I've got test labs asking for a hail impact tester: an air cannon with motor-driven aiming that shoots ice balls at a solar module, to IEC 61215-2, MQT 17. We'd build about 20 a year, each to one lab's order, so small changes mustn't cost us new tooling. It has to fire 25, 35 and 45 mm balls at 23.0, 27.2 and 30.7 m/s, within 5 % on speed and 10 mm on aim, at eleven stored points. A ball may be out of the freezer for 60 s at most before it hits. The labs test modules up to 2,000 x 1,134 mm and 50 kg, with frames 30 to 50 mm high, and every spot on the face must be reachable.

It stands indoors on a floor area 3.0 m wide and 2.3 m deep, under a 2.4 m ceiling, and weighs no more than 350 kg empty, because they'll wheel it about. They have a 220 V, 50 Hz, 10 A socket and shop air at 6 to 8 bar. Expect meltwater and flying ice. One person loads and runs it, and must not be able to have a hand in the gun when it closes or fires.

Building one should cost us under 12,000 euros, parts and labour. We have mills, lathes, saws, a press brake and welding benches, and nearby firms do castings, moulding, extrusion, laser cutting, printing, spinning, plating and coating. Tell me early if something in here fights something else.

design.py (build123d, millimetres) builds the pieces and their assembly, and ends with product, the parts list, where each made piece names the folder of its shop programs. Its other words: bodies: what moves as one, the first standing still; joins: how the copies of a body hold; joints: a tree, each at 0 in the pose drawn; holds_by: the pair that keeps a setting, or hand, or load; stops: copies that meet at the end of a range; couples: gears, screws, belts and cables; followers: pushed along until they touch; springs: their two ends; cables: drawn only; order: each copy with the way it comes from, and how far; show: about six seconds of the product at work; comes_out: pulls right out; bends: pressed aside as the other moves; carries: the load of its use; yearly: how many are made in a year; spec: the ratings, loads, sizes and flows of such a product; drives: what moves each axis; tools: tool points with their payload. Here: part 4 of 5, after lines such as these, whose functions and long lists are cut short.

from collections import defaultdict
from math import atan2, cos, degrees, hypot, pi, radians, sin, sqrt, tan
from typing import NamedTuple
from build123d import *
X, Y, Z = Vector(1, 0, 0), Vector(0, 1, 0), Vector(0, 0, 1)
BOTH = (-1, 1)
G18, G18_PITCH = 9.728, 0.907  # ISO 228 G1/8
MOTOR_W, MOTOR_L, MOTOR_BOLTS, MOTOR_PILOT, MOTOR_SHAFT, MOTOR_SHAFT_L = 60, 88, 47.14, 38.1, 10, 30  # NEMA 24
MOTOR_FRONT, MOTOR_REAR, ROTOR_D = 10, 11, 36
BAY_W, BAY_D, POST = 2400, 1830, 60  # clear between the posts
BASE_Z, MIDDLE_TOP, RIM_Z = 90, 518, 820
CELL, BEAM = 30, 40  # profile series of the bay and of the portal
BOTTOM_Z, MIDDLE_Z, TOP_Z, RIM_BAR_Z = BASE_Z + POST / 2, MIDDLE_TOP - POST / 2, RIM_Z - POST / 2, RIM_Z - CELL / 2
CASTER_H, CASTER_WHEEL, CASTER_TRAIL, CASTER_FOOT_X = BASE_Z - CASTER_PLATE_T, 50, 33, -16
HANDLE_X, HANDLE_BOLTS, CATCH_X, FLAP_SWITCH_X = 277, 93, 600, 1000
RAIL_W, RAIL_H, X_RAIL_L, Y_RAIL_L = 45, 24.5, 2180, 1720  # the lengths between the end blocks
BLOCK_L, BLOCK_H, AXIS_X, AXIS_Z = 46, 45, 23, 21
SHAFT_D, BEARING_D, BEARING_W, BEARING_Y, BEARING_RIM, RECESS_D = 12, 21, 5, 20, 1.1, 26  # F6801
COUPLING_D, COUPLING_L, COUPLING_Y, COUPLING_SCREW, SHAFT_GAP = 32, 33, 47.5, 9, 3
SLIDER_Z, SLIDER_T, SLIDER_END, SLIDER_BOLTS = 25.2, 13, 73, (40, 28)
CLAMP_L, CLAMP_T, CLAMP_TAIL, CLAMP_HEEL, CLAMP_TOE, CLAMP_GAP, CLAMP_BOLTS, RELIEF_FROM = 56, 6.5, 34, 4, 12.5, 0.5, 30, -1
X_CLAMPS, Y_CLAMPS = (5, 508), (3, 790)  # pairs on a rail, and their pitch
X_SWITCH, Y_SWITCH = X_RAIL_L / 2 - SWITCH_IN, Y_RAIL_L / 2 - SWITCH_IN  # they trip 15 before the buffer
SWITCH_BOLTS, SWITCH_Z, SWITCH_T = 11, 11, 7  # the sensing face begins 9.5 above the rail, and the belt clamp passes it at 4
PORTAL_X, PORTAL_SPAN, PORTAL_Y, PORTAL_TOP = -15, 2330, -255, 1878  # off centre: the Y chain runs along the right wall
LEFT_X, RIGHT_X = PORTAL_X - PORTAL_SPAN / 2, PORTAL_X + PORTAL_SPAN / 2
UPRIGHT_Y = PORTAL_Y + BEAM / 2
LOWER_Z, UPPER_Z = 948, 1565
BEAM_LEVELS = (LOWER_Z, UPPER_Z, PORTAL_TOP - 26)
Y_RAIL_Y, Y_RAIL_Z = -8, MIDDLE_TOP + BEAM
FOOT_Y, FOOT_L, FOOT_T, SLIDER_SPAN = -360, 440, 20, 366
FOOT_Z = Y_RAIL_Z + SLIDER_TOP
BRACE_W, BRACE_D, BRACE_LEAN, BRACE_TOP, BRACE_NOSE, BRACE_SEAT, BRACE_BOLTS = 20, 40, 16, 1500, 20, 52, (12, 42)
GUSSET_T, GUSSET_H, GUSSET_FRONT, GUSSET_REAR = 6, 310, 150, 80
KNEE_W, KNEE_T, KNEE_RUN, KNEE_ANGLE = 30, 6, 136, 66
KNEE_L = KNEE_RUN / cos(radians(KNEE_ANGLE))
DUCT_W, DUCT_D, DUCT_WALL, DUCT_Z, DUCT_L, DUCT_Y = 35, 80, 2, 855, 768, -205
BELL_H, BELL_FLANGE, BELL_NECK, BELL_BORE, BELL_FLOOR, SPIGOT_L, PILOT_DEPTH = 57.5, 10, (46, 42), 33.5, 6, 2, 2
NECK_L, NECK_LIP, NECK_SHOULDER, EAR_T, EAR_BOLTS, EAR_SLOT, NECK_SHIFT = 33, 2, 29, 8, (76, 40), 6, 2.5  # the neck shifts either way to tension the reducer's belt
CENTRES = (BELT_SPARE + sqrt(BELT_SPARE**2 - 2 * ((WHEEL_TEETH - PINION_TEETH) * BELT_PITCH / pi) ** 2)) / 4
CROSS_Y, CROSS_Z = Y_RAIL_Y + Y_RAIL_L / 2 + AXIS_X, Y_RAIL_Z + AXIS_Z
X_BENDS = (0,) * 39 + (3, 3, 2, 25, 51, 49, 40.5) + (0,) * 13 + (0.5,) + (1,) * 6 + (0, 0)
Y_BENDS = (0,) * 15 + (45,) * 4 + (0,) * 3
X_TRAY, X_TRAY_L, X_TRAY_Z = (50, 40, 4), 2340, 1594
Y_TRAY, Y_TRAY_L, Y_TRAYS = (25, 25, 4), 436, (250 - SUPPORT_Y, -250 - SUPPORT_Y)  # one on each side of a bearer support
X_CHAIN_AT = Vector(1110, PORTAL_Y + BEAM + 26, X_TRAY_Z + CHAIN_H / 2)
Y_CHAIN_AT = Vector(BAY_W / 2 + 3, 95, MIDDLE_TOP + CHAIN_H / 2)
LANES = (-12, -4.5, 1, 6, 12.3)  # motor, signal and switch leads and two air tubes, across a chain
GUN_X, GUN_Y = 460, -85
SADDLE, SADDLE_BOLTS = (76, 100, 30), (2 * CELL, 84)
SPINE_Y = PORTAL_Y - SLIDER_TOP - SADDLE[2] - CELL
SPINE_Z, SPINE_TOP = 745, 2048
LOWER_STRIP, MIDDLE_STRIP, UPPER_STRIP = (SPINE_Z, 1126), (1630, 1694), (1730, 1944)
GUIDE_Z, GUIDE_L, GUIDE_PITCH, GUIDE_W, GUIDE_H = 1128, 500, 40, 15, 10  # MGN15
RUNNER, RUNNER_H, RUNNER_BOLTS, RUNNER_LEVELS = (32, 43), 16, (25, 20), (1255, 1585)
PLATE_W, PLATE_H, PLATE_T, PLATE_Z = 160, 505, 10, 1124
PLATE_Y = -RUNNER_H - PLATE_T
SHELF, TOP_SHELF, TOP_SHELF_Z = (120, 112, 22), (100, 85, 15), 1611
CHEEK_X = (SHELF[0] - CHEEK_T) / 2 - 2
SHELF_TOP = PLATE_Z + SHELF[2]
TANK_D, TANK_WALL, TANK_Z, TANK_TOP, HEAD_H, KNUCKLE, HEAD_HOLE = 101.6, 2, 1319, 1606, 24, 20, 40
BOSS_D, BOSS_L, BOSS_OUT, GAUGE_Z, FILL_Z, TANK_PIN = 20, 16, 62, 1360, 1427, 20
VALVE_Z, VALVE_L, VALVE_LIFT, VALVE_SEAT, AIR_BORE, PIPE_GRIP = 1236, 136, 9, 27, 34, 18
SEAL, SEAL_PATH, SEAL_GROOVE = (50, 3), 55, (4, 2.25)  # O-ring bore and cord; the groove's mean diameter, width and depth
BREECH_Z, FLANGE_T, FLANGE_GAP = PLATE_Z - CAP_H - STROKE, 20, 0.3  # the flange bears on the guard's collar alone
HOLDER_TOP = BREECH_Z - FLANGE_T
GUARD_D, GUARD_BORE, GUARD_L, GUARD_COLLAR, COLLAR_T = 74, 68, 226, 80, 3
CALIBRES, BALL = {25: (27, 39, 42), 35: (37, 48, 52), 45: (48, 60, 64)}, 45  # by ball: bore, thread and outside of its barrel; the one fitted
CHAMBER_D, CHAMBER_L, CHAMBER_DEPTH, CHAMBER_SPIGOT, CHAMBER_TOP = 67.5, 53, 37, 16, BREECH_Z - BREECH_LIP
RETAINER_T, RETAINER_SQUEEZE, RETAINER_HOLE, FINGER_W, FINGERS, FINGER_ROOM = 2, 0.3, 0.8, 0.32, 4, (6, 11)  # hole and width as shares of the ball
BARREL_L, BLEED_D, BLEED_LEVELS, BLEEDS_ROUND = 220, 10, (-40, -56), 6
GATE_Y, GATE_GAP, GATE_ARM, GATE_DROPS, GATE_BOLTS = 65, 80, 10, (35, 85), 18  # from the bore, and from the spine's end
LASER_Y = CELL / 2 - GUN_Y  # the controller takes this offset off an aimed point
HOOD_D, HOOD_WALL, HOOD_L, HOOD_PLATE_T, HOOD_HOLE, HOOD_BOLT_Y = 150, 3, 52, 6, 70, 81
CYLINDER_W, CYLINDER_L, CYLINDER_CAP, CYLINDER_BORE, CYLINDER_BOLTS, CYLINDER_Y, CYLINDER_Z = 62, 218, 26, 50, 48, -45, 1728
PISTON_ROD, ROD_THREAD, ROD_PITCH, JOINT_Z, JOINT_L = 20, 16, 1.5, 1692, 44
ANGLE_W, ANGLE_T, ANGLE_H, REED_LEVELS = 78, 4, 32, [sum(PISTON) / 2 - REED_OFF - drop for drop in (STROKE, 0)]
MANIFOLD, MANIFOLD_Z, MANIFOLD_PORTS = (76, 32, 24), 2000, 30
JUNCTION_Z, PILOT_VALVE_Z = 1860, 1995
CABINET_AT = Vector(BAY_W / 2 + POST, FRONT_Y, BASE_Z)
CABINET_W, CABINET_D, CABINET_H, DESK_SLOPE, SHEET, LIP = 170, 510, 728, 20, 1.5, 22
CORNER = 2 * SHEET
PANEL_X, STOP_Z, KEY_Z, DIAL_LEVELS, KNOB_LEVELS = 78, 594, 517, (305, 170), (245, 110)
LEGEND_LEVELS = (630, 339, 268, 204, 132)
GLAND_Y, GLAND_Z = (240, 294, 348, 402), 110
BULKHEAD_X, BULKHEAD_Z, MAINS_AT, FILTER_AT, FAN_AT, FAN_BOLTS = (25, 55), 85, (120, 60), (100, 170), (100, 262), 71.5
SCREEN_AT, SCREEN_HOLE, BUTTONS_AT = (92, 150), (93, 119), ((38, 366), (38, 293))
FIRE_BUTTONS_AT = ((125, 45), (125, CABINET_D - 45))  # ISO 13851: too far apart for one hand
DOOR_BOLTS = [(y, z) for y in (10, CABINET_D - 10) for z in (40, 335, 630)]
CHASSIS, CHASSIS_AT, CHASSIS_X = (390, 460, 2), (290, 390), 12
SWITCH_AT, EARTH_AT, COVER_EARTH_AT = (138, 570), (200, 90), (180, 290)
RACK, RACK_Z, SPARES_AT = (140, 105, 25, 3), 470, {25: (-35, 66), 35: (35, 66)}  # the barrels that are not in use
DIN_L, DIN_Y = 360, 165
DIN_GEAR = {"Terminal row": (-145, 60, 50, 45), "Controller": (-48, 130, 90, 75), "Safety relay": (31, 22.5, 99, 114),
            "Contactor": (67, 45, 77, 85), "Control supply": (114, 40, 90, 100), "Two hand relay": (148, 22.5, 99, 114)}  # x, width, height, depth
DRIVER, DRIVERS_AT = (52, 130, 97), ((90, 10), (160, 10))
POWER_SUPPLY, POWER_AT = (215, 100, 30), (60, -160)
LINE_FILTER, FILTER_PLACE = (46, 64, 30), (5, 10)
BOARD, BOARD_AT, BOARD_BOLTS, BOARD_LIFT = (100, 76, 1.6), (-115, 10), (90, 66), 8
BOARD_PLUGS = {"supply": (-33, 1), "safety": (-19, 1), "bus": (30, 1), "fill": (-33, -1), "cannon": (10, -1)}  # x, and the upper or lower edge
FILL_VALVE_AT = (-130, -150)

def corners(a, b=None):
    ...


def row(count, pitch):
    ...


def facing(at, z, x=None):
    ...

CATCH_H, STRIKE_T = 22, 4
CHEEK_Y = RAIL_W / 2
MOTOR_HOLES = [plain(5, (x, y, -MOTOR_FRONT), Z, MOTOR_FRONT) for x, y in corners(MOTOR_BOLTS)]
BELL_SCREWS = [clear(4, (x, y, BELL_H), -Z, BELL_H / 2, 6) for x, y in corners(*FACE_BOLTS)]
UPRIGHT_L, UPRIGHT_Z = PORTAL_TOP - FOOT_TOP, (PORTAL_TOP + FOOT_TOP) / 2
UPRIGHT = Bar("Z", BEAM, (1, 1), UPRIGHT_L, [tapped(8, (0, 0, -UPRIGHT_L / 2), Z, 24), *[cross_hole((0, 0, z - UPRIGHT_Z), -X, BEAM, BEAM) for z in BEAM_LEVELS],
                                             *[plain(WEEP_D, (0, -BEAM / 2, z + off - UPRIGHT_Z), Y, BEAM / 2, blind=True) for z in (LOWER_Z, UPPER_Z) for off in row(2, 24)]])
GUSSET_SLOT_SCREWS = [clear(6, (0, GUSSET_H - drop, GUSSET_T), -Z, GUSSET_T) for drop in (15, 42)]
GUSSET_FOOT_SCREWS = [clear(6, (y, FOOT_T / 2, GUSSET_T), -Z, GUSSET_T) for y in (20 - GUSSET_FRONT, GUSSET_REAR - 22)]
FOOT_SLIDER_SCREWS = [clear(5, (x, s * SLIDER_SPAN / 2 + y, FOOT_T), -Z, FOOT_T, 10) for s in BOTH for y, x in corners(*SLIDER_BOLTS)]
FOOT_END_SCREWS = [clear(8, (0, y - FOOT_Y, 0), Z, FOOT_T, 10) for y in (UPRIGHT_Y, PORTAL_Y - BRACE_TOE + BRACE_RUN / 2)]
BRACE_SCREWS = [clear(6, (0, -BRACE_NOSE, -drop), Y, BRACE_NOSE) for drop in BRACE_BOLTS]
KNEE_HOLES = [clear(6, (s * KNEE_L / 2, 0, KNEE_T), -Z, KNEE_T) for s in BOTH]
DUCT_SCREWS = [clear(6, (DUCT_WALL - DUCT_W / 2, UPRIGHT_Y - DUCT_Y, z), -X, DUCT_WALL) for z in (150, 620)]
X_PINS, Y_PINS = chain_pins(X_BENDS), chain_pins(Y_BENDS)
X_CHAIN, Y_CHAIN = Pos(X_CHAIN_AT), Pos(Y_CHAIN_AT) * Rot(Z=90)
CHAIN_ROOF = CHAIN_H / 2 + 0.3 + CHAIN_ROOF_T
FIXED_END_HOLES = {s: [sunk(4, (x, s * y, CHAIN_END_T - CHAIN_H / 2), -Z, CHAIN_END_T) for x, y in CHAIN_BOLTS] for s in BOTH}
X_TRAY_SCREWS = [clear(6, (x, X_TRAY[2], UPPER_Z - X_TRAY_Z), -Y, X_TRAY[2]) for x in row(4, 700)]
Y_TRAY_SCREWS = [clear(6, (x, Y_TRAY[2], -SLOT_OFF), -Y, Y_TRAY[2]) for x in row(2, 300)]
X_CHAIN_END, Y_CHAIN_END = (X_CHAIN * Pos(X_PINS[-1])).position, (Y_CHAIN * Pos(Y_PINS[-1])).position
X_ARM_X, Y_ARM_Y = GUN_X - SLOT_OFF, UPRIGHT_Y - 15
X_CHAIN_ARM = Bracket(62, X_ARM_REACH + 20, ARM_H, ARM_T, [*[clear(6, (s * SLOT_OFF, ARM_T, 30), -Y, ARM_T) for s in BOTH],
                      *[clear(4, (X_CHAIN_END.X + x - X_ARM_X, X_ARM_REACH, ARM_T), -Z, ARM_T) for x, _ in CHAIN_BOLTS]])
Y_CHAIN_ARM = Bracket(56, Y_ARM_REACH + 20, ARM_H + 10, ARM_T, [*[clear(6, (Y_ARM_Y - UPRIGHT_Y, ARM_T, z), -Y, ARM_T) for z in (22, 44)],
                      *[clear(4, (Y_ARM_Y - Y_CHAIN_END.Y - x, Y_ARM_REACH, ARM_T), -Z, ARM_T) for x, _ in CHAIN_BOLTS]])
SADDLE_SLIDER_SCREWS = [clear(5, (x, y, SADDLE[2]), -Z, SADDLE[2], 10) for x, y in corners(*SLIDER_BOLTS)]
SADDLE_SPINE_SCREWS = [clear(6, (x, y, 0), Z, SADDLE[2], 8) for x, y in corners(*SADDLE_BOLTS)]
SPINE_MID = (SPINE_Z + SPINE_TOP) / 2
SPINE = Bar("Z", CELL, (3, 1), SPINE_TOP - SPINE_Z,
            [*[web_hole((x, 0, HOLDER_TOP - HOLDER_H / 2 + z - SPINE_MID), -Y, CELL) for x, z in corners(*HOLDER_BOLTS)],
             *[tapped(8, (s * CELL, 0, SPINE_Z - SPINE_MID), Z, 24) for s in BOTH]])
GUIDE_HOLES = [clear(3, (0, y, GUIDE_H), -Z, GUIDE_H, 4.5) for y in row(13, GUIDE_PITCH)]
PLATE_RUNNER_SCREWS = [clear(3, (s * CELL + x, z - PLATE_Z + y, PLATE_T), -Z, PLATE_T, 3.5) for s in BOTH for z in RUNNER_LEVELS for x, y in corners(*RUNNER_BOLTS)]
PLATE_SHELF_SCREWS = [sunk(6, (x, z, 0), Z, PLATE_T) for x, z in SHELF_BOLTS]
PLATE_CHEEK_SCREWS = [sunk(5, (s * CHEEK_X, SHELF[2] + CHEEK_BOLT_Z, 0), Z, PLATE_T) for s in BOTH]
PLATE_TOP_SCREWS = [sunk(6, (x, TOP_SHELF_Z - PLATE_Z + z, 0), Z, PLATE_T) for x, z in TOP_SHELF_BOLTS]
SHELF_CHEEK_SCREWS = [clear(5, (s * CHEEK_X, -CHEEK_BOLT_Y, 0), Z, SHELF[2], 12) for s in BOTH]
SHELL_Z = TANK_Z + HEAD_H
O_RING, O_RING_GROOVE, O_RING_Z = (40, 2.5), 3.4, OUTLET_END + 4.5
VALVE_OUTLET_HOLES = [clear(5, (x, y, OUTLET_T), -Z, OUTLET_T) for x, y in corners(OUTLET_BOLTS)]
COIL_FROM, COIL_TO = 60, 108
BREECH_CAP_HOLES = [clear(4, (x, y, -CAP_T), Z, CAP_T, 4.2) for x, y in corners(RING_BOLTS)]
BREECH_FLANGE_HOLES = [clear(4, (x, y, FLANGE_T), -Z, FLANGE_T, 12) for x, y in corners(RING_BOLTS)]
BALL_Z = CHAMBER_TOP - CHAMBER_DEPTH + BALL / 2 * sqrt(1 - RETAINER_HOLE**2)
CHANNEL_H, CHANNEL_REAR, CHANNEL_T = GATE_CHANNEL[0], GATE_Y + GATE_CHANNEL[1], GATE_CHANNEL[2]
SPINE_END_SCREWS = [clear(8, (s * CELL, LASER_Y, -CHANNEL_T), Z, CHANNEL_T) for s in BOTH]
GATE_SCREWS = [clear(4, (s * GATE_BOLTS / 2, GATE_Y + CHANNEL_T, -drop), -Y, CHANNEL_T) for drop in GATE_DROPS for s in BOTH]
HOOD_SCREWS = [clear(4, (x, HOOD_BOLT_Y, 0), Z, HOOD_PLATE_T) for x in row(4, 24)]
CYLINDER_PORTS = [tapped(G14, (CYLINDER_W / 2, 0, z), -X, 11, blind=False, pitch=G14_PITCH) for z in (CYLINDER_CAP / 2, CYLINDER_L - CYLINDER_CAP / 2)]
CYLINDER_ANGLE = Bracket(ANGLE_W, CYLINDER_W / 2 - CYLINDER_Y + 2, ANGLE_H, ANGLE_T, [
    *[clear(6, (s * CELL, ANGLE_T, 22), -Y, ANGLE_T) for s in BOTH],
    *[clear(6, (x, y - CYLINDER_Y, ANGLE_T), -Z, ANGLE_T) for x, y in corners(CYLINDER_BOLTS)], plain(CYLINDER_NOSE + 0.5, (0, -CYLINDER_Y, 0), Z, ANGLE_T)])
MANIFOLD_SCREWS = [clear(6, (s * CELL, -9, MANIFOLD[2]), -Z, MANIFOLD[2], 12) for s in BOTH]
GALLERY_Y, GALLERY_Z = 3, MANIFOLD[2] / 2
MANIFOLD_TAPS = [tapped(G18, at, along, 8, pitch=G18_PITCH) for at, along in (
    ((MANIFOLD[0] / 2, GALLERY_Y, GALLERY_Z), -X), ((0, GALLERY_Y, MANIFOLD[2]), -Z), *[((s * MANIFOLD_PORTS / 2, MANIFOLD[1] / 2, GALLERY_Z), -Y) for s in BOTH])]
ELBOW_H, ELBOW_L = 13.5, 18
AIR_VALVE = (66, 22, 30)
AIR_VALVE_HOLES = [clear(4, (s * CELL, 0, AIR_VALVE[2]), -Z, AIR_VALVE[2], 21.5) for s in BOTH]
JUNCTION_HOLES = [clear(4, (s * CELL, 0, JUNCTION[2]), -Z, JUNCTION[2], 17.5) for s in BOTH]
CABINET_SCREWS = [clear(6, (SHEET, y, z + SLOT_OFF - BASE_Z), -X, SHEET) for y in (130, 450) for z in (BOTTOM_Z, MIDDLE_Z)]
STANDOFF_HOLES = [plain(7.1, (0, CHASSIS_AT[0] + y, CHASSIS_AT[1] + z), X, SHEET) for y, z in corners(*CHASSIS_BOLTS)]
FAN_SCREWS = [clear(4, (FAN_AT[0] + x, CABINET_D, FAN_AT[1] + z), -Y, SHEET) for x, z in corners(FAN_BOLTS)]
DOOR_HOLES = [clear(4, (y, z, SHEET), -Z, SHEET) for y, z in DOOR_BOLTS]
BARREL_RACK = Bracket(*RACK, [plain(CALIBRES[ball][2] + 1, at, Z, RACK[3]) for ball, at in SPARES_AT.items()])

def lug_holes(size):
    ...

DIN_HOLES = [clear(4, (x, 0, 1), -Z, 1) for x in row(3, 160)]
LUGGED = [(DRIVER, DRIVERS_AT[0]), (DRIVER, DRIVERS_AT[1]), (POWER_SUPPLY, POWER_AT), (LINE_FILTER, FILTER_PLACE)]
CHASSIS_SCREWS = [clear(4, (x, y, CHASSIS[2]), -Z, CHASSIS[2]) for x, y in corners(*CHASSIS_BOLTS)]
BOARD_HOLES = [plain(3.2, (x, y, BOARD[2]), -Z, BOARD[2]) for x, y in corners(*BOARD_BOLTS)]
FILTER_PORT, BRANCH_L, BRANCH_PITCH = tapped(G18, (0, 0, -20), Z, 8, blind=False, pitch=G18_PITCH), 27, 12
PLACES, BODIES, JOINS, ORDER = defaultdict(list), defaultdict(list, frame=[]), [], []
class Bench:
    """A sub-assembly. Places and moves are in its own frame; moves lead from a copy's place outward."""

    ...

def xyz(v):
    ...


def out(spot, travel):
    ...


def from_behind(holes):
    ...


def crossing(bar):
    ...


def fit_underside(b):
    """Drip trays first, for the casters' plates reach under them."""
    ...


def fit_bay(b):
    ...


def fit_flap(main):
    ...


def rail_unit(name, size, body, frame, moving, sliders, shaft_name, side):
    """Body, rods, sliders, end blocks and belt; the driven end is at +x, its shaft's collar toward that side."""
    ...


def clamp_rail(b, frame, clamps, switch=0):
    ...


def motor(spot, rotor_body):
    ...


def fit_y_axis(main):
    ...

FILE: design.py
def fit_portal(main):
    b = Bench("portal", "portal")
    b.put("Cross beam", [Pos(PORTAL_X, UPRIGHT_Y, z) for z in BEAM_LEVELS])
    for s, x in zip(BOTH, (LEFT_X, RIGHT_X)):
        leg = b.screw_on("Upright", Pos(x, UPRIGHT_Y, UPRIGHT_Z) * Rot(Z=90 - 90 * s), crossing(UPRIGHT), "Cap screw M8x45")
        b.put("Upright cap", Pos(x, UPRIGHT_Y, PORTAL_TOP), Z * 15, join=(leg, "press"))
        b.bolt_on("Brace", Pos(x, PORTAL_Y, BRACE_TOP), BRACE_SCREWS, "Cap screw M6x30", BEAM, Z)
        b.screw_on("Portal foot", Pos(x, FOOT_Y, FOOT_Z), FOOT_END_SCREWS, "Cap screw M8x25")
        spot = facing((x - s * (BEAM + GUSSET_T) / 2 - GUSSET_T / 2, UPRIGHT_Y, FOOT_Z), X, Y)
        inside = from_behind if s > 0 else list
        b.bolt_on("Gusset", spot, inside(GUSSET_SLOT_SCREWS), "Button screw M6x16", BEAM, Y)
        b.screw("Button screw M6x16", spot, inside(GUSSET_FOOT_SCREWS))
    slope = Vector(cos(radians(KNEE_ANGLE)), 0, sin(radians(KNEE_ANGLE)))
    spot = facing(Vector(RIGHT_X - KNEE_RUN, PORTAL_Y + BEAM, LOWER_Z) + slope * KNEE_L / 2, Y, slope)
    for h, turn in zip(KNEE_HOLES, (KNEE_ANGLE, KNEE_ANGLE + 90)):
        b.nuts("Button screw M6x16", spot, [h], BEAM, X.rotate(Axis.Z, turn))
    b.screw_on("Knee strap", spot, KNEE_HOLES, "Button screw M6x16")
    b.bolt_on("Cable duct", Pos(RIGHT_X + (BEAM + DUCT_W) / 2, DUCT_Y, DUCT_Z), DUCT_SCREWS, "Button screw M6x12", BEAM, Z)
    arm = Pos(RIGHT_X + BEAM / 2, Y_ARM_Y, Y_CHAIN_END.Z + CHAIN_ROOF) * Rot(Z=-90)
    b.bolt_on("Y chain arm", arm, Y_CHAIN_ARM.holes[:2], "Button screw M6x16", BEAM, Z)
    b.put("Chain moving end", Y_CHAIN * Pos(Y_PINS[-1]), X * 70)
    b.screw("Cap screw M4x12", arm, Y_CHAIN_ARM.holes[2:])

    for y in Y_TRAYS:
        main.bolt_on("Y chain tray", Pos(BAY_W / 2, y, MIDDLE_TOP) * Rot(Z=90), Y_TRAY_SCREWS, "Button screw M6x12", CELL, X)
    main.unit([("Y cable chain", Y_CHAIN), ("Y chain pins", Y_CHAIN), ("Chain fixed end", Y_CHAIN)], Z * 320)
    main.screw("Countersunk screw M4x8", Y_CHAIN, FIXED_END_HOLES[-1])
    fit_underside(main)
    main.take(b, Z * 250)
    for x in (LEFT_X, RIGHT_X):
        main.screw("Cap screw M5x20", Pos(x, FOOT_Y, FOOT_Z), FOOT_SLIDER_SCREWS, "portal")


DRIVE_X, DRIVE_Y = PORTAL_X + X_RAIL_L / 2 + AXIS_X, PORTAL_Y - AXIS_Z


def fit_x_axis(main):
    turning, sliders = "X drive shaft", [Pos(GUN_X - PORTAL_X, 0, SLIDER_Z)]
    lower, upper = (facing((PORTAL_X, PORTAL_Y, z), -Y, X) for z in (LOWER_Z, UPPER_Z))
    hubs = [facing((DRIVE_X, DRIVE_Y, z), Z, -Y) for z in (LOWER_Z + COUPLING_Y, UPPER_Z - COUPLING_Y)]
    main.take(rail_unit("lower rail", "X", "portal", lower, "carriage", sliders, "Stub shaft", 1), -Y * 20, Z * 30)
    clamp_rail(main, lower, X_CLAMPS)
    main.put("Shaft coupling", hubs[0], Z * 25, body=turning)
    main.put("Upright shaft", facing((DRIVE_X, DRIVE_Y, (LOWER_Z + UPPER_Z) / 2), Z, -Y), Z * 25, body=turning)
    main.put("Shaft coupling", hubs[1], Z * 25, body=turning)

    b = rail_unit("upper rail", "X", "portal", upper, "carriage", sliders, "Through shaft", 1)
    axis = facing((X_RAIL_L / 2 + AXIS_X, 0, AXIS_Z), Y, Z)
    b.screw_on("Motor bell", axis * Pos(Z=CHEEK_Y) * Rot(Z=90), BELL_SCREWS, "Cap screw M4x60", 30)
    b.put("Motor coupling", axis * Pos(Z=COUPLING_Y), Y * 55, body=turning)
    face = axis * Pos(Z=CHEEK_Y + BELL_H) * Rot(X=180)
    b.unit(motor(face, turning), Y * 40)
    b.screw("Cap screw M4x16", face, MOTOR_HOLES)
    for s, d in zip(BOTH, (SHAFT_D, MOTOR_SHAFT)):
        b.set_screw(axis, COUPLING_Y + s * COUPLING_SCREW, d, turning)
    main.take(b, Z * 25, -Y * 30)
    clamp_rail(main, upper, X_CLAMPS, X_SWITCH)
    for hub in hubs:
        for s in BOTH:
            main.set_screw(hub, s * COUPLING_SCREW, SHAFT_D, turning)


GUN = Pos(GUN_X, SPINE_Y)


def on_front(z, x=0, y=0):
    return facing((x, y, z), -Y, X)


def on_back(z):
    return facing((0, CELL, z), Y, -X)


def on_bore(z):
    return Pos(0, GUN_Y, z)


def gauge(name, spot, dial_z, reading):
    k = len(PLACES[name]) + 1
    JOINS.extend([[f"{name} dial-{k}", f"{name}-{k}", "glue"], [f"{name} needle-{k}", f"{name}-{k}", "press"]])
    return [(name, spot), (f"{name} dial", spot * Pos(Z=dial_z)), (f"{name} needle", spot * Pos(Z=dial_z + 1) * Rot(Z=reading))]


def breech_slide():
    """Tank, valve and cap on their plate: what the cylinder lowers onto the barrel."""
    tank = Bench("tank", "breech", GUN)  # TIG welded
    shell = tank.put("Tank shell", on_bore(SHELL_Z))
    tank.put("Tank boss", [on_front(z, y=GUN_Y - BOSS_OUT) for z in (GAUGE_Z, FILL_Z)], -Y * 20, join=(shell, "weld"))
    bottom = tank.put("Tank head", on_bore(TANK_Z), -Z * 20, join=(shell, "weld"))
    top = tank.put("Tank head", on_bore(TANK_TOP) * Rot(X=180), Z * 20, join=(shell, "weld"))
    tank.put("Tank nipple", on_bore(TANK_Z), -Z * 20, join=(bottom, "weld"))
    tank.put("Tank plug", on_bore(TANK_TOP), Z * 20, join=(top, "weld"))

    b, valve = Bench("breech slide", "breech", GUN), on_bore(VALVE_Z)
    b.put("Valve shelf", Pos(0, PLATE_Y, PLATE_Z))
    b.put("Shelf cheek", [Pos(s * CHEEK_X, PLATE_Y, SHELF_TOP) for s in BOTH], Z * 15)
    b.screw("Cap screw M5x20", Pos(0, PLATE_Y, PLATE_Z), SHELF_CHEEK_SCREWS)
    b.screw_on("Valve outlet", on_bore(SHELF_TOP), VALVE_OUTLET_HOLES, "Cap screw M5x16", 40)
    b.put("Outlet O ring", on_bore(SHELF_TOP + O_RING_Z), -Z * 15)
    b.screw_on("Breech cap", on_bore(PLATE_Z) * Rot(Z=45), BREECH_CAP_HOLES, "Cap screw M4x16")
    # All pipe threads are made up with sealant
    b.unit([("Firing valve body", valve), ("Firing valve coil", valve), ("Firing valve poppet", valve, "poppet"),
            ("Firing valve plate", valve * on_front(0, y=-COIL_TO)), ("Coil plug", valve * Pos(0, -85, 36))], Z * 25)
    JOINS.extend([name, "Firing valve coil-1", "press"] for name in ("Coil plug-1", "Firing valve body-1"))
    b.take(tank, Z * 25)
    b.unit(gauge("Tank gauge", on_front(GAUGE_Z, y=GUN_Y - BOSS_OUT), 23, 225), -Y * 15)
    b.put("Elbow fitting", on_front(FILL_Z, y=GUN_Y - BOSS_OUT) * Rot(Z=90), -Y * 15)
    b.put("Top shelf", Pos(0, PLATE_Y, TOP_SHELF_Z), Z * 25)

    p, spot = Bench("tank plate", "breech", GUN), on_front(PLATE_Z, y=-RUNNER_H)
    p.put("Tank plate", spot)
    p.put("Z guide block", [on_front(z, s * CELL) for s in BOTH for z in RUNNER_LEVELS], Y * 15)
    p.screw("Cap screw M3x10", spot, PLATE_RUNNER_SCREWS)
    b.take(p, Y * 15)
    b.screw("Countersunk screw M6x20", spot, PLATE_SHELF_SCREWS + PLATE_TOP_SCREWS)
    b.screw("Countersunk screw M5x20", spot, PLATE_CHEEK_SCREWS)
    b.put("Rod nut", Pos(0, CYLINDER_Y, TOP_SHELF_Z + TOP_SHELF[2]), Z * 15)
    b.put("Floating joint", Pos(0, CYLINDER_Y, JOINT_Z), Z * 30)
    return b


def barrel_set(ball, body, frame):
    """Made up once, with thread lock. A set is changed by hand from below, through hood and light gates."""
    b = Bench(f"barrel {ball}", body, frame)
    b.put(f"Chamber bush {ball}", Pos())
    b.put(f"Ball retainer {ball}", Pos(Z=-CHAMBER_DEPTH - RETAINER_T), -Z * 20)
    b.put(f"Barrel {ball}", Pos(Z=-CHAMBER_L), -Z * 20)
    return b

def cannon():
    b = Bench("cannon", "carriage", GUN)
    spine = b.put("Spine", Pos(0, CELL / 2, SPINE_MID))
    for name, span in (("Lower", LOWER_STRIP), ("Middle", MIDDLE_STRIP), ("Upper", UPPER_STRIP)):
        b.put(f"{name} slot strip", [Pos(x, 0, span[0]) for x in row(3, CELL)], -Y * 15, join=(spine, "snap"))
    b.put("Barrel holder", Pos(Z=HOLDER_TOP), -Y * 15)
    b.screw("Cap screw M8x25", Pos(0, CELL / 2, SPINE_MID), crossing(SPINE))
    b.put("Barrel guard", on_bore(HOLDER_TOP), Z * (GUARD_L + 10))
    flange = b.screw_on("Breech flange", on_bore(HOLDER_TOP), BREECH_FLANGE_HOLES, "Cap screw M4x16")
    b.put("Breech seal", on_bore(BREECH_Z - SEAL_GROOVE[1] + SEAL[1] / 2), Z * 15, join=(flange, "rests"))  # stretched round the groove's inner wall

    end = on_bore(SPINE_Z)
    b.put("Gate bracket", end, -Z * 15)
    b.screw("Cap screw M8x25", end, SPINE_END_SCREWS, then=[-Z * CHANNEL_H])
    b.put("Light gate", [end * Pos(Z=-drop) for drop in GATE_DROPS], -Y * 30)
    b.screw("Button screw M4x12", end, GATE_SCREWS)
    b.put("Aiming laser", end * Pos(0, LASER_Y, CHANNEL_T - CHANNEL_H), Z * 35, Y * 40)
    b.put("Panel nut M12", end * Pos(0, LASER_Y, -CHANNEL_H - 5), -Z * 30)
    h, under = Bench("hood", "carriage", GUN), end * Pos(Z=-CHANNEL_H - HOOD_PLATE_T)
    lid = h.put("Hood plate", under)
    h.put("Splash hood", under * Pos(Z=-HOOD_L), -Z * 20, join=(lid, "glue"))
    b.take(h, -Z * 40)
    b.lock = "nylon patch"  # liquid lock would craze the polycarbonate
    b.screw("Button screw M4x12", under, HOOD_SCREWS)
    b.lock = Bench.lock
    b.take(barrel_set(BALL, "carriage", GUN * on_bore(CHAMBER_TOP)), -Z * (CHAMBER_TOP - MIDDLE_TOP))
    b.put("Ice ball", on_bore(BALL_Z), Z * 60, body="ball")

    for s in BOTH:  # a screw in every third hole
        b.bolt_on("Z guide rail", on_front(GUIDE_Z + GUIDE_L / 2, s * CELL), GUIDE_HOLES[::3], "Cap screw M3x12", CELL, Y)
    b.take(breech_slide(), Z * 420, -Y * 30)
    c, spot = Bench("cylinder", "carriage", GUN), Pos(0, CYLINDER_Y, CYLINDER_Z)
    c.unit([("Cylinder body", spot), ("Piston rod", spot, "breech"),
            *[("Reed switch", spot * Pos(CYLINDER_BOLTS / 2, s * CYLINDER_BOLTS / 2, z)) for s, z in zip(BOTH, REED_LEVELS)]])
    angles = [Pos(Z=CYLINDER_Z) * Rot(X=180), Pos(Z=CYLINDER_Z + CYLINDER_L) * Rot(Z=180)]
    for angle in angles:
        c.screw_on("Cylinder angle", angle, CYLINDER_ANGLE.holes[2:6], "Button screw M6x12", 60)
        b.nuts("Button screw M6x12", angle, CYLINDER_ANGLE.holes[:2], CELL, Z)
    c.put("Rod nut", Pos(0, CYLINDER_Y, JOINT_Z), -Z * 30, body="breech")
    c.put("Flow control", [spot * facing(port.at, X, Z) for port in CYLINDER_PORTS], X * 20)
    b.take(c, Z * 25, -Y * 20)
    for angle in angles:
        b.screw("Button screw M6x12", angle, CYLINDER_ANGLE.holes[:2])

    spot = on_front(MANIFOLD_Z)
    b.bolt_on("Tank manifold", spot, MANIFOLD_SCREWS, "Cap screw M6x20", CELL, Y)
    for name, port, aim in zip(("Elbow fitting", "Elbow fitting", "Pressure transmitter", "Relief valve"), MANIFOLD_TAPS, (-Z, X, X, X)):
        seat = spot * facing(port.at, -port.along, aim)
        b.put(name, seat, out(seat, 15))
    b.bolt_on("Breech valve", on_back(PILOT_VALVE_Z), AIR_VALVE_HOLES, "Cap screw M4x16", CELL, Y)
    arm = Pos(X_ARM_X - GUN_X, CELL, X_CHAIN_END.Z + CHAIN_ROOF)
    b.bolt_on("X chain arm", arm, X_CHAIN_ARM.holes[:2], "Button screw M6x12", CELL, Z)
    b.put("Chain moving end", Pos(X_CHAIN_END - GUN.position), -Z * 20)
    b.screw("Cap screw M4x12", arm, X_CHAIN_ARM.holes[2:])
    b.bolt_on("Junction box", on_back(JUNCTION_Z), JUNCTION_HOLES, "Cap screw M4x16", CELL, Y)
    return b


def fit_cannon(main):
    b, saddles = cannon(), [on_front(z, y=CELL + SADDLE[2]) for z in (LOWER_Z, UPPER_Z)]
    for spot in saddles:
        main.screw_on("Saddle", GUN * spot, SADDLE_SLIDER_SCREWS, "Cap screw M5x30", body="carriage")
        b.nuts("Cap screw M6x30", spot, SADDLE_SPINE_SCREWS, CELL, Y)
    main.take(b, -Y * 200)
    for spot in saddles:
        main.screw("Cap screw M6x30", GUN * spot, SADDLE_SPINE_SCREWS, "carriage")
    main.bolt_on("X chain tray", Pos(PORTAL_X, PORTAL_Y + BEAM, X_TRAY_Z), X_TRAY_SCREWS, "Button screw M6x16", BEAM, X)
    main.unit([("X cable chain", X_CHAIN), ("X chain pins", X_CHAIN), ("Chain fixed end", X_CHAIN)], -X * 30, Y * 60)
    main.screw("Countersunk screw M4x8", X_CHAIN, FIXED_END_HOLES[1])


CABINET = Pos(CABINET_AT)
DESK = Pos(CORNER, 0, CABINET_H) * Rot(Y=DESK_SLOPE)
PLATE_BACK = facing((CHASSIS_X, *CHASSIS_AT), X, Y)
PLATE_FACE = PLATE_BACK * Pos(Z=CHASSIS[2])


def on_rear(x, z):
    return facing((x, CABINET_D, z), Y, -X)


def electrics():
    b = Bench("mounting plate", frame=CABINET * PLATE_FACE)
    chassis = b.put("Mounting plate", Pos(Z=-CHASSIS[2]))
    b.put("Board standoff", [Pos(BOARD_AT[0] + x, BOARD_AT[1] + y, -CHASSIS[2]) for x, y in corners(*BOARD_BOLTS)], -Z * 15, join=(chassis, "press"))
    rail = b.screw_on("DIN rail", Pos(Y=DIN_Y), DIN_HOLES, "Button screw M4x8")
    for name, (x, *_) in DIN_GEAR.items():
        b.put(name, Pos(x, DIN_Y), X * DIN_L, join=(rail, "clamp"))
    for name, (size, at) in zip(("Stepper driver", "Stepper driver", "Motor supply", "Mains filter"), LUGGED):
        b.screw_on(name, Pos(*at), lug_holes(size), "Button screw M4x8")
    b.screw_on("Fill valve", Pos(*FILL_VALVE_AT), AIR_VALVE_HOLES, "Cap screw M4x16")
    b.screw_on("Shot board", Pos(*BOARD_AT, BOARD_LIFT), BOARD_HOLES, "Button screw M3x10")
    return b


def earth_point(b, sheet, spot):
    """The powder coat is masked round the stud."""
    b.put("Earth stud", spot, out(spot, -20), join=(sheet, "press"))
    b.put("Earth lug", spot * Pos(Z=SHEET), out(spot, CABINET_W))
    b.put("Earth nut", spot * Pos(Z=SHEET + 1), out(spot, CABINET_W))


def fit_cabinet(main):
    b = Bench("cabinet", frame=CABINET)

    def through_panel(parts, m, reach, *duck):
        spot = parts[0][1]
        b.unit(parts, out(spot, reach))
        b.put(f"Panel nut M{m}", spot * Pos(Z=-SHEET - 5), out(spot, -55), *duck, X * CABINET_W)

    shell = b.put("Cabinet shell", Pos())
    b.put("Cabinet floor", Pos(CABINET_W / 2, CABINET_D / 2), -Z * 15, join=(shell, "weld"))  # TIG stitches
    desk = b.put("Cabinet desk", DESK, Z * 15, join=(shell, "weld"))
    rack = b.put("Barrel rack", Pos(CABINET_W / 2, CABINET_D, RACK_Z), Y * 15, join=(shell, "weld"))
    b.put("Plate standoff", [facing(h.at, X) for h in STANDOFF_HOLES], -X * 20, join=(shell, "press"))
    for y, z in DOOR_BOLTS:
        b.put("Clinch nut", facing((CABINET_W - SHEET, y, z), -X), -X * 10, Y * (CABINET_D / 2 - y), X * 20, join=(shell, "press"))
    earth_point(b, shell, facing((0, *EARTH_AT), X, Y))
    through_panel([(f"Stop button {part}", on_front(STOP_Z, PANEL_X)) for part in ("body", "head", "shroud")], 22, 55)
    through_panel([(name, on_front(KEY_Z, PANEL_X)) for name in ("Key switch", "Switch key")], 22, 55)
    for z, knob, reading in zip(DIAL_LEVELS, KNOB_LEVELS, (55, 160)):
        through_panel(gauge("Panel gauge", on_front(z, PANEL_X), 4, reading), 42, 45)
        b.put("Regulator", on_front(knob, PANEL_X), Y * 80, X * CABINET_W)
        b.put("Panel nut M30", on_front(knob, PANEL_X), -Y * 60)
    b.put("Legend plate", [on_front(z, PANEL_X) for z in LEGEND_LEVELS], -Y * 60, join=(shell, "glue"))
    for name, at in zip(("Start button", "Reset button"), BUTTONS_AT):
        through_panel([(name, DESK * Pos(*at, SHEET))], 22, 55, -Z * 30)
    for at in FIRE_BUTTONS_AT:
        through_panel([("Fire button", DESK * Pos(*at, SHEET))], 22, 55, -Z * 10)
    b.put("Touch panel", DESK * Pos(*SCREEN_AT, SHEET), out(DESK, 35), join=(desk, "snap"))
    for spot in [*[facing((0, y, GLAND_Z), -X) for y in GLAND_Y], on_rear(*MAINS_AT)]:
        through_panel([("Cable gland", spot)], 16, 12)
    for x in BULKHEAD_X:
        through_panel([("Bulkhead union", on_rear(x, BULKHEAD_Z))], 14, 25)
    through_panel([("Mains switch", on_rear(*SWITCH_AT))], 22, 55)
    through_panel([("Air filter", on_rear(*FILTER_AT))], 14, 25)
    b.put("Branch fitting", on_rear(*FILTER_AT) * facing(FILTER_PORT.at, -Z, X), -Y * 10, X * CABINET_W)

    main.nuts("Button screw M6x10", CABINET, CABINET_SCREWS, CELL, Y)
    main.take(b, X * 40)
    main.screw("Button screw M6x10", CABINET, CABINET_SCREWS)
    main.take(electrics(), X * 10, -Y * 32, X * CABINET_W)
    main.screw("Button screw M4x8", CABINET * PLATE_BACK, CHASSIS_SCREWS, then=[X * 30, -Y * 25, X * CABINET_W])
    main.put("Cabinet fan", CABINET * facing((FAN_AT[0], CABINET_D - SHEET, FAN_AT[1]), -Y, X), -Y * 22, X * CABINET_W)
    main.screw("Button screw M4x8", CABINET, FAN_SCREWS)
    b, spot = Bench("cover", frame=CABINET), facing((CABINET_W, 0, 0), X, Y)
    earth_point(b, b.put("Cabinet cover", spot), facing((CABINET_W + SHEET, *COVER_EARTH_AT), -X, -Y))
    main.take(b, X * 20)
    main.screw("Button screw M4x8", CABINET * spot, DOOR_HOLES)
    for ball, (x, y) in SPARES_AT.items():
        main.take(barrel_set(ball, "frame", CABINET * Pos(CABINET_W / 2 + x, CABINET_D + y, RACK_Z + BARREL_RACK.t + CHAMBER_L)), Z * (BARREL_L + 10))
        JOINS.append([f"Chamber bush {ball}-1", rack, "rests"])
    main.put("Mains plug", Pos(PLUG_AT), Z * 20)


PLUG_AT = CABINET_AT + Vector(MAINS_AT[0] + 20, CABINET_D + 130, -BASE_Z)
FLOOR = Bench("tester")
fit_bay(FLOOR)
Bench.lock = "thread lock"  # drives, casters, portal and cannon shake
fit_y_axis(FLOOR)
fit_portal(FLOOR)
FLOOR.body = "portal"
fit_x_axis(FLOOR)
fit_cannon(FLOOR)
FLOOR.body, Bench.lock = "frame", None
fit_flap(FLOOR)
fit_cabinet(FLOOR)


# ---- Cables and air tubes

CABLES = []
MOTOR_CABLE, SIGNAL_CABLE, MAINS_CORD = (7, "black rubber"), (7, "dark grey rubber"), (7, "black rubber")
AIR_TUBE, SENSOR_LEAD, RED_LEAD, GREY_LEAD = (6, "#1e64c8 plastic"), (3, "black rubber"), (3, "#d22828 plastic"), (4, "#c8cccb plastic")
POWER_PAIR, CONTROL_PAIR, EARTH_WIRE = (4, "#6e4628 plastic"), (3, "#23327d plastic"), (3, "#96b41e plastic")


def via(body, frame, *points, radius=0):
    return [(body, (frame * Pos(Vector(p))).position, radius) for p in points]


def lay(kind, *stretches):
    """A lead from corner to corner, each bent to four diameters unless its stretch names a radius."""
    (d, finish), (bodies, points, radii) = kind, zip(*sum(stretches, []))
    legs = [b - a for a, b in zip(points, points[1:])]
    wanted = [0, *[(r or 4 * d) * tan(radians(a.get_angle(b)) / 2) for r, a, b in zip(radii[1:], legs, legs[1:])], 0]
    share = [min(1, (leg.length - 1) / (a + b or 1)) for leg, a, b in zip(legs, wanted, wanted[1:])]
    reach = [0, *[w * min(a, b) for w, a, b in zip(wanted[1:], share, share[1:])], 0]
    through = []
    for k, leg in enumerate(legs):
        way = leg.normalized()
        through += [[bodies[k], xyz(points[k] + way * reach[k]), xyz(way)], [bodies[k + 1], xyz(points[k + 1] - way * reach[k + 1]), xyz(way)]]
    CABLES.append({"d": d, "finish": finish, "through": through})


def in_bay(*points, **more):
    return via("frame", Pos(), *points, **more)


def in_cabinet(*points):
    return via("frame", CABINET, *points)


def on_plate(*points):
    return via("frame", CABINET * PLATE_FACE, *points)


def on_portal(*points):
    return via("portal", Pos(), *points)


def on_gun(*points, body="carriage", **more):
    return via(body, GUN, *points, **more)


LOOM_X, LOOM_Z, RISER_Y, DUCT_X = BAY_W / 2 - 5, BOTTOM_Z + 8, 260, RIGHT_X + 42


def to_duct(lane):
    """Along the right bottom rail, up into the Y chain and on to the foot of the duct."""
    x, y = Y_CHAIN_AT.X - lane, X_CHAIN_AT.Y + lane
    return (in_bay((LOOM_X, -300, LOOM_Z + lane), (LOOM_X, RISER_Y - lane, LOOM_Z + lane), (LOOM_X - 10.5 - 0.9 * lane, RISER_Y - lane, Y_CHAIN_AT.Z), (x, 160, Y_CHAIN_AT.Z))
            + via("frame", Y_CHAIN * Pos(Y=lane), *[p for p, bend in zip(Y_PINS, Y_BENDS) if bend]) + on_portal((x, y, Y_CHAIN_END.Z), (DUCT_X, y, DUCT_Z - 20)))


def to_carriage(lane):
    return to_duct(lane) + on_portal((DUCT_X, X_CHAIN_AT.Y + lane, X_CHAIN_AT.Z)) + via("portal", X_CHAIN * Pos(Y=lane), *[p for p, bend in zip(X_PINS, X_BENDS) if bend])


def gland(k, inside, outside=65, y=0, z=0):
    return in_cabinet((inside, GLAND_Y[k] + y, GLAND_Z + z), (-outside, GLAND_Y[k] + y, GLAND_Z + z))


def terminal(name, off, side):
    x, _, h, _ = DIN_GEAR[name]
    return x + off, DIN_Y + side * h / 2


def edge(at, size, off, side):
    return at[0] + off, at[1] + side * size[1] / 2


def jumper(kind, a, b, channel, height):
    lay(kind, on_plate((*a, height), (a[0], channel, height), (b[0], channel, height), (*b, height)))


def wire_cabinet():
    above, below = DIN_Y + 66, DIN_Y - 63
    board = {name: edge(BOARD_AT, BOARD, *plug) for name, plug in BOARD_PLUGS.items()}
    for s, (u, v), channel in ((1, terminal("Terminal row", -22, 1), above), (-1, edge(FILTER_PLACE, LINE_FILTER, 17, 1), below)):
        x, y, z = SWITCH_AT[0], CABINET_D - 50, SWITCH_AT[1] + 4 * s
        lay(POWER_PAIR, in_cabinet((x, y, z), (x, y - 20, z)), on_plate(*[(y - 20 - CHASSIS_AT[0], channel, h) for h in (x - PLATE_FACE.position.X, 11)], (u, channel, 11), (u, v, 11)))
    jumper(POWER_PAIR, edge(FILTER_PLACE, LINE_FILTER, 10, -1), terminal("Contactor", -17, -1), -48, 18)
    jumper(POWER_PAIR, edge(FILTER_PLACE, LINE_FILTER, -17, -1), terminal("Control supply", 10, -1), -74, 8)
    for at, off in zip(DRIVERS_AT, (48, 95)):
        jumper(POWER_PAIR, edge(POWER_AT, POWER_SUPPLY, off, 1), edge(at, DRIVER, 22 if off > 50 else -18, -1), -85, 18)
    jumper(POWER_PAIR, terminal("Contactor", -9, -1), edge(POWER_AT, POWER_SUPPLY, -40, 1), -85, 24)
    jumper(CONTROL_PAIR, terminal("Control supply", 0, 1), terminal("Terminal row", 5, 1), above, 20)
    jumper(CONTROL_PAIR, terminal("Terminal row", 20, 1), terminal("Safety relay", -5, 1), above, 27)
    jumper(CONTROL_PAIR, terminal("Two hand relay", 0, 1), terminal("Contactor", 0, 1), above, 45)
    jumper(CONTROL_PAIR, terminal("Safety relay", 5, 1), terminal("Contactor", -10, 1), above, 52)  # reset loop, from the mirror contact
    jumper(CONTROL_PAIR, terminal("Safety relay", -5, 1), terminal("Controller", 30, 1), above, 48)  # state
    jumper(CONTROL_PAIR, terminal("Safety relay", 0, 1), terminal("Two hand relay", -6, 1), above, 34)
    jumper(CONTROL_PAIR, terminal("Two hand relay", -6, -1), (board["safety"][0] + 3.5, board["safety"][1]), below - 18, 14)
    jumper(CONTROL_PAIR, terminal("Terminal row", 24, -1), terminal("Controller", -45, -1), below, 22)
    jumper(CONTROL_PAIR, terminal("Terminal row", 18, -1), board["supply"], below - 25, 13)
    jumper(CONTROL_PAIR, terminal("Safety relay", -5, -1), board["safety"], below - 12, 14)
    jumper(CONTROL_PAIR, terminal("Controller", -5, -1), board["bus"], below - 25, 13)
    for at, off, height in zip(DRIVERS_AT, (55, 45), (34, 42)):
        jumper(CONTROL_PAIR, terminal("Controller", off, -1), edge(at, DRIVER, -10, 1), below, height)
    coil = (FILL_VALVE_AT[0], FILL_VALVE_AT[1] + AIR_VALVE[1] / 2)
    lay(POWER_PAIR, on_plate((*board["fill"], 13), (board["fill"][0], -60, 13), (coil[0], -110, 42), (*coil, 42)))
    for z, off in ((STOP_Z, -5), (KEY_Z, 5)):
        u, v = terminal("Safety relay", off, -1)
        lay(GREY_LEAD, in_cabinet((PANEL_X, 50, z), (PANEL_X, 75 + off, z)), on_plate((-205 + off, below - off - 5, 64), (u, below - off - 5, 64), (u, v, 64)))
    for at, depth, name, off, height in ((BUTTONS_AT[0], 48.5, "Controller", 55, 40), (BUTTONS_AT[1], 48.5, "Contactor", 12, 56), (SCREEN_AT, 26.5, "Controller", -40, 40)):
        u, v = terminal(name, off, 1)
        lay(GREY_LEAD, via("frame", CABINET * DESK, (*at, -depth), (*at, -depth - 20)), on_plate((u, above + 6, height), (u, v, height)))
    for at, off in zip(FIRE_BUTTONS_AT, (-6, 7)):
        u, v = terminal("Two hand relay", off, 1)
        lay(GREY_LEAD, via("frame", CABINET * DESK, (*at, -48.5), (*at, -64)), on_plate((u, above, 74), (u, v, 74)))
    u, v = terminal("Terminal row", 4, -1)
    lay(POWER_PAIR, in_cabinet((FAN_AT[0] + 30, CABINET_D - 14, FAN_AT[1] + 40), (FAN_AT[0] + 30, CABINET_D - 14, 485)), on_plate((u, 95, 116), (u, 95, 24), (u, v, 24)))
    u, v = terminal("Terminal row", -27, -1)
    lay(EARTH_WIRE, in_cabinet((4, EARTH_AT[0], EARTH_AT[1] + 18), (4, EARTH_AT[0], 130)), on_plate((u, -250, 8), (u, v, 8)))
    u, v = terminal("Terminal row", -25, -1)
    lay(EARTH_WIRE, in_cabinet(*[(CABINET_W - 2.5, COVER_EARTH_AT[0], z) for z in (COVER_EARTH_AT[1] + 18, 400)]), on_plate((u, 70, 130), (u, 70, 22), (u, v, 22)))
    u, v = terminal("Terminal row", -15, -1)
    lay(MAINS_CORD, in_bay(PLUG_AT + Z * 15, PLUG_AT + Vector(0, -35, 15)), in_cabinet((MAINS_AT[0], CABINET_D + 60, MAINS_AT[1]), (MAINS_AT[0], CHASSIS_AT[0] + u, MAINS_AT[1])),
        on_plate((u, 85, 106), (u, 85, 24), (u, v, 24)))


def pipe_cabinet():
    port_y, inner = 26, CABINET_D - 20
    for knob, face, off in zip(KNOB_LEVELS, DIAL_LEVELS, row(2, -BRANCH_PITCH)):
        lay(AIR_TUBE, in_cabinet((FILTER_AT[0], inner - BRANCH_L, FILTER_AT[1] + off), (FILTER_AT[0], 435, FILTER_AT[1] + off), (145, 360, knob), (145, port_y, knob), (PANEL_X + 34, port_y, knob)))
        lay(AIR_TUBE, in_cabinet((PANEL_X, 54, knob), (PANEL_X, 85, knob), (PANEL_X, 85, face), (PANEL_X, 42, face)))
    u, v = FILL_VALVE_AT
    tank, cylinder = (in_cabinet((PANEL_X - 34, port_y, z), (16, port_y, z)) for z in KNOB_LEVELS)
    lay(AIR_TUBE, tank, on_plate((-210, v - 55, 15), (u - 16, v - 55, 15), (u - 16, v - 20, 15)))
    lay(AIR_TUBE, on_plate((u + 16, v - 20, 15), (u + 16, v - 70, 15)), in_cabinet((BULKHEAD_X[1], 200, BULKHEAD_Z), (BULKHEAD_X[1], inner, BULKHEAD_Z)))
    lay(AIR_TUBE, cylinder, in_cabinet((BULKHEAD_X[0], 110, BULKHEAD_Z), (BULKHEAD_X[0], inner, BULKHEAD_Z)))


COIL_AT, COIL_R, COIL_TURNS = Vector(LOOM_X - 4, -390, 218), 72, 2
CHAIN_OUT = X_CHAIN_END - GUN.position
SOCKETS, SOCKET_Y = row(5, 14), CELL + 13
SOCKET_LOW, SOCKET_HIGH, PORT_LOW, PORT_HIGH = JUNCTION_Z - 38, JUNCTION_Z + 38, PILOT_VALVE_Z - 20, PILOT_VALVE_Z + 20


def spare_hose(k):
    """Out of the cabinet's back and through the coil that hangs at the bottom rail."""
    r = COIL_R + 6.5 * k
    turns = [COIL_AT + Vector(-1.6 * n, y * r, z * r) for n, (y, z) in enumerate([(1, -1), (1, 1), (-1, 1), (-1, -1)] * COIL_TURNS)]
    return (in_cabinet((BULKHEAD_X[k], CABINET_D + 12, BULKHEAD_Z), (BULKHEAD_X[k], CABINET_D + 45 + 8 * k, BULKHEAD_Z))
            + in_bay(turns[0] + Vector(14, 0, 32)) + in_bay(*turns[1:], radius=r))


def wire_machine():
    x_motor, signal, switch, cylinder_air, tank_air = LANES
    for k, at in zip((2, 3), DRIVERS_AT):
        u, v = edge(at, DRIVER, -10, -1)
        start = on_plate((u, v, 60), (u, v - 50, 60)) + gland(k, 74)
        if k == 2:
            rear, z = RIGHT_X + CHEEK_Y - NECK_L - MOTOR_L, CROSS_Z + CENTRES + 22
            lay(MOTOR_CABLE, start, in_bay((LOOM_X, -420, LOOM_Z - 20), (LOOM_X, 885, LOOM_Z - 20), (LOOM_X, 890, 440), (rear - 32, 890, 440), (rear - 32, 885, z), (rear, 885, z)))
        else:
            y, z = X_CHAIN_AT.Y + x_motor, UPPER_Z + CHEEK_Y + BELL_H + MOTOR_L - MOTOR_REAR / 2
            lay(MOTOR_CABLE, start, to_duct(x_motor), on_portal((DUCT_X - 12, y, DUCT_Z + DUCT_L + 25), (DRIVE_X, y, z), (DRIVE_X, DRIVE_Y + MOTOR_W / 2, z)))

    def from_terminal(name, off, y, z):
        u, v = terminal(name, off, -1)
        return on_plate((u, v, 46), (u, -225, 46)) + gland(0, 60 + 2 * y, 45 - 2 * y, y, z)

    def up_post(x, top):
        return in_bay((LOOM_X + 12, -865, 190), (x, -905, 260), (x, -905, top), radius=50)

    x, tail = RIGHT_X - BEAM / 2 - CLAMP_T - SWITCH_T + 2, Y_RAIL_Z + SWITCH_Z - 5
    for kind, s in zip((RED_LEAD, SENSOR_LEAD), BOTH):
        y = Y_RAIL_Y + s * Y_SWITCH
        lay(kind, from_terminal("Controller", 8 + 3 * s, 1.6 * s, 1.6), up_post(LOOM_X - 6 + 2 * s, 445), in_bay((x, y - 30, 470 + 25 * s), (x, y, 510), (x, y, tail)))
    z = RIM_Z - POST - CATCH_H / 2
    lay(SENSOR_LEAD, from_terminal("Safety relay", 0, -1.6, -1.6), up_post(LOOM_X + 1, z), in_bay((FLAP_SWITCH_X + 60, -920, z), (FLAP_SWITCH_X + 30, -920, z)))
    left, right = (PORTAL_X + s * X_SWITCH for s in BOTH)
    y, z = PORTAL_Y - SWITCH_Z + 5, UPPER_Z + BEAM / 2 + CLAMP_T + SWITCH_T - 2
    over, run = DUCT_Z + DUCT_L + 14, PORTAL_Y + 32
    lay(SENSOR_LEAD, from_terminal("Controller", 23, 1.6, -1.6), in_bay((LOOM_X, -670, 170), (LOOM_X, -600, LOOM_Z + switch)), to_duct(switch),
        on_portal((DUCT_X - 8, X_CHAIN_AT.Y + switch, over), (RIGHT_X - 45, run, over), (right + 3, run, z), (right + 3, y, z)))
    lay(SENSOR_LEAD, on_portal((right - 3, y, z), (right - 3, run, z), (left, run, z), (left, y, z)))

    u, v = edge(BOARD_AT, BOARD, *BOARD_PLUGS["cannon"])
    _, y, z = CHAIN_OUT
    lay(SIGNAL_CABLE, on_plate((u, v, 14), (u, v - 30, 14), (u + 40, v - 80, 56)), gland(1, 70), to_carriage(signal),
        on_gun((30, y + signal, z), (26, 62, z), (-52, 62, z), (-52, 62, z + 50), (-36, 66, JUNCTION_Z), (-36, 66, SOCKET_HIGH + 24),
               (SOCKETS[2], SOCKET_Y, SOCKET_HIGH + 24), (SOCKETS[2], SOCKET_Y, SOCKET_HIGH), radius=22))
    lay(AIR_TUBE, spare_hose(0), to_carriage(cylinder_air),
        on_gun((51, y + cylinder_air, z), (42, 72, z), (36, 72, PORT_LOW - 70), (16, CELL + 15, PORT_LOW - 25), (16, CELL + 15, PORT_LOW)))
    inlet = Vector(MANIFOLD[0] / 2 + ELBOW_H, ELBOW_L - GALLERY_Z, MANIFOLD_Z + GALLERY_Y)
    lay(AIR_TUBE, spare_hose(1), to_carriage(tank_air), on_gun((58, y + tank_air, z), (inlet.X, 72, z), (inlet.X, 72, inlet.Z), inlet))


def wire_cannon():
    side, top, port_x = 3 * CELL / 2 + 3, SPINE_TOP + 14, CYLINDER_W / 2 + ELBOW_H
    low, high = (CYLINDER_Z + port.at.Z + ELBOW_L for port in CYLINDER_PORTS)
    lay(AIR_TUBE, on_gun((16, CELL + 15, PORT_HIGH), (16, CELL + 15, top), (port_x, CYLINDER_Y, top), (port_x, CYLINDER_Y, high)))
    lay(AIR_TUBE, on_gun((-16, CELL + 15, PORT_HIGH), (-16, CELL + 15, top), (8, -40, top), (port_x, -62, top - 35), (port_x, -62, low + 100), (port_x, CYLINDER_Y, low + 50), (port_x, CYLINDER_Y, low)))
    outlet, tank = Vector(ELBOW_L, -MANIFOLD[2] - ELBOW_H, MANIFOLD_Z + GALLERY_Y), Vector(0, GUN_Y - BOSS_OUT - ELBOW_H, FILL_Z + ELBOW_L)
    lay(AIR_TUBE, on_gun(outlet, outlet + X * 46), on_gun((58, -52, 1770), radius=300),
        on_gun((105, -110, 1600), body="breech", radius=200), on_gun((95, -140, 1455), (40, -175, 1505), tank + Z * 45, tank, body="breech"))

    def socket(k, level, rise):
        return on_gun((SOCKETS[k], SOCKET_Y, level), (SOCKETS[k], SOCKET_Y, level + rise))

    sensor = Vector(-MANIFOLD_PORTS / 2, -GALLERY_Z, MANIFOLD_Z + MANIFOLD[1] / 2 + 38)
    lay(GREY_LEAD, socket(0, SOCKET_HIGH, 25), on_gun((-41, 40, PORT_LOW - 15), (-41, 40, sensor.Z + 14), sensor + Z * 14, sensor))
    lay(GREY_LEAD, socket(1, SOCKET_HIGH, 25), on_gun((0, CELL + 42, PORT_LOW - 10), (0, CELL + 42, PILOT_VALVE_Z - AIR_VALVE[1] / 2)))
    for k, s, z in zip((3, 4), BOTH, REED_LEVELS):
        reed = Vector(CYLINDER_BOLTS / 2 + 17, CYLINDER_Y + s * CYLINDER_BOLTS / 2, CYLINDER_Z + z)
        lay(GREY_LEAD, socket(k, SOCKET_HIGH, 18 - 3 * s), on_gun((side + 4, 36, SOCKET_HIGH + 18 - 3 * s), reed + X * 16, reed))

    def down_spine(k, to):
        y = 27 - 4 * k
        return socket(k, SOCKET_LOW, 4 * k - 28) + on_gun((side + 3, 37, SOCKET_LOW + 4 * k - 28), (side, y, SOCKET_LOW - 70), (side, y, to))

    laser = Vector(0, GUN_Y + LASER_Y, SPINE_Z - CHANNEL_H + CHANNEL_T + 10)
    lay(GREY_LEAD, down_spine(0, laser.Z + 30), on_gun(laser + Z * 30, laser))
    for k, drop in zip((2, 1), GATE_DROPS):
        gate = Vector(GATE_GAP / 2 + GATE_ARM, GUN_Y + GATE_Y - 7, SPINE_Z - drop)
        lay(GREY_LEAD, down_spine(k, gate.Z + 50), on_gun(gate + X * 24, gate))
    plug, past = Vector(7.5, GUN_Y - 85, VALVE_Z + 47), PLATE_W / 2 + 4
    lay(GREY_LEAD, down_spine(3, plug.Z - 50), on_gun((side + 6, 15, plug.Z - 150)), on_gun((past, -8, plug.Z - 150), (past, -10, plug.Z), (past, -40, plug.Z), plug + X * 45, plug, body="breech"))


wire_cabinet()
pipe_cabinet()
wire_machine()
wire_cannon()


# ---- What is made, and what is bought

PROFILE, PLATE_ALLOY, BENDING_ALLOY = "aluminium 6063-T6", "aluminium 6061-T6", "aluminium 5052-H32"
SILVER, BLACK, RED, GREY = "aluminium", "black paint", "#a01c2c paint", "#b2bab7 paint"
MADE = [
    (PROFILE, SILVER, "Front left post, Front right post, Rear left post, Rear right post, Long bottom rail, Front middle rail, Rear middle rail, Front top rail, "
                      "Side bottom rail, Side middle rail, Rear rim bar, Side rim bar, Frame stud, Wall divider, Module bearer, Rail bearer, Bearer support, Clamp jaw, Flap bottom bar, "
                      "Flap top bar, Flap stile, X rail body, Y rail body, Upright, Cross beam, Cable duct, X chain tray, Y chain tray, Spine, Gate bracket, Drip bar, Drip cap"),
    (PLATE_ALLOY, SILVER, "Shaft pedestal, Portal foot, Gusset, Brace, Knee strap, Tank plate, Valve shelf, Top shelf, Shelf cheek, "
                          "Valve outlet, Barrel guard, Barrel holder, Tank manifold, Module clamp, "
                          "Barrel 25, Barrel 35, Barrel 45, Chamber bush 25, Chamber bush 35, Chamber bush 45"),
    (PLATE_ALLOY, BLACK, "End block, Slider plate, Tension block, Belt clamp, Rail clamp, Switch plate, Motor bell, Saddle, Breech cap, Breech flange"),
    (PLATE_ALLOY, RED, "Reducer neck, Reducer case, Reducer cover"),
    (BENDING_ALLOY, SILVER, "X chain arm, Y chain arm, Drip tray"),
    ("steel C45", "blackened steel", "Idler shaft, Stub shaft, Through shaft, Reducer shaft, Pinion shaft"),
    ("stainless steel 303", "stainless steel", "Upright shaft, Cross shaft, Eccentric bush, Pulley spacer"),
    ("stainless steel 304", "chrome", "Tank shell, Tank head, Tank plug, Tank nipple, Tank boss"),
    ("stainless steel 304", "stainless steel", "Nip guard, Jaw spring"),
    ("mild steel S235", "zinc steel", "Corner plate, Middle plate, Cylinder angle"),
    ("steel DC01", GREY, "Cabinet shell, Cabinet floor, Cabinet desk, Cabinet cover, Barrel rack"),
    ("galvanised steel DX51D", "zinc steel", "Mounting plate"),
    ("ABS", "#a2aaa9 plastic", "Rear pane, Side pane, Flap pane"),
    ("acrylic", "white plastic", "Name plate"),
    ("acrylic", "#d2cd1e plastic", "Legend plate"),
    ("PC", "clear", "Hood plate, Splash hood"),
    ("rubber NBR", "#46b4eb plastic", "End buffer"),
    ("rubber NBR", "black rubber", "Module pad, Ball retainer 25, Ball retainer 35, Ball retainer 45"),
    ("FR4", "green plastic", "Shot board"),
]


def female(holes):
    return [{"male": False, "d": h.d, "pitch": h.pitch, "from": xyz(h.at), "to": xyz(h.at + h.along * h.depth)} for h in holes]


def thread(d, pitch, start, end, male=True):
    return [{"male": male, "d": d, "pitch": pitch, "from": [0, 0, start], "to": [0, 0, end]}]


def bought(name, material, finish, grams=None, threads=None, **more):
    return {"bought": name, "material": material, "finish": finish} | ({"grams": grams} if grams else {}) | ({"threads": threads} if threads else {}) | more


CASTER = "levelling caster, wheel 50, M12 stem, 250 kg"
HINGE = "torque hinge 50 x 50, friction 3 N m"
CATCH = "magnetic door catch 15 N with strike"
MOTOR = "stepper motor NEMA 24, two-phase, 1.8 deg, 3.5 N m, 4.2 A"
FLANGED = "flanged ball bearing F6801-2RS 12 x 21 x 5"
CHAIN = "cable drag chain 18 x 32, R40, with end brackets"
GUIDE = "profile rail guide MGN15, 500 long, with two MGN15C blocks"
VALVE = "solenoid diaphragm valve G1 1/2, Kv 24, 0 to 10 bar, opening within 100 ms, NBR, 24 V 30 W"
CYLINDER = "pneumatic cylinder SC 50 x 125, double-acting, cushioned, with two reed switches"
TANK_GAUGE, PANEL_GAUGE = "pressure gauge 40, 0 to 10 bar, G1/8", "panel pressure gauge 50, 0 to 10 bar"
STOP, KEY = "emergency stop button 22 mm, two NC contacts, with shroud", "key switch 22 mm, 24 V 3 A"
STEM = thread(G18, G18_PITCH, 0, -6)
BOUGHT = {
    "Post cap": bought("end cap 60 x 60 for slotted profile", "PA6", "dark grey plastic"),
    "Drip drain": bought("flanged hose tail for 13 mm hose", "PVC", "black plastic"),

    "Upright cap": bought("end cap 40 x 40 for slotted profile", "PA6", "dark grey plastic"),
    "Caster body": bought(CASTER, "aluminium A380", "#d6d3bf paint", 520, thread(12, 1.75, CASTER_H, CASTER_H + 11)),
    "Caster wheel": bought(CASTER, "PA6", "black plastic", 80),
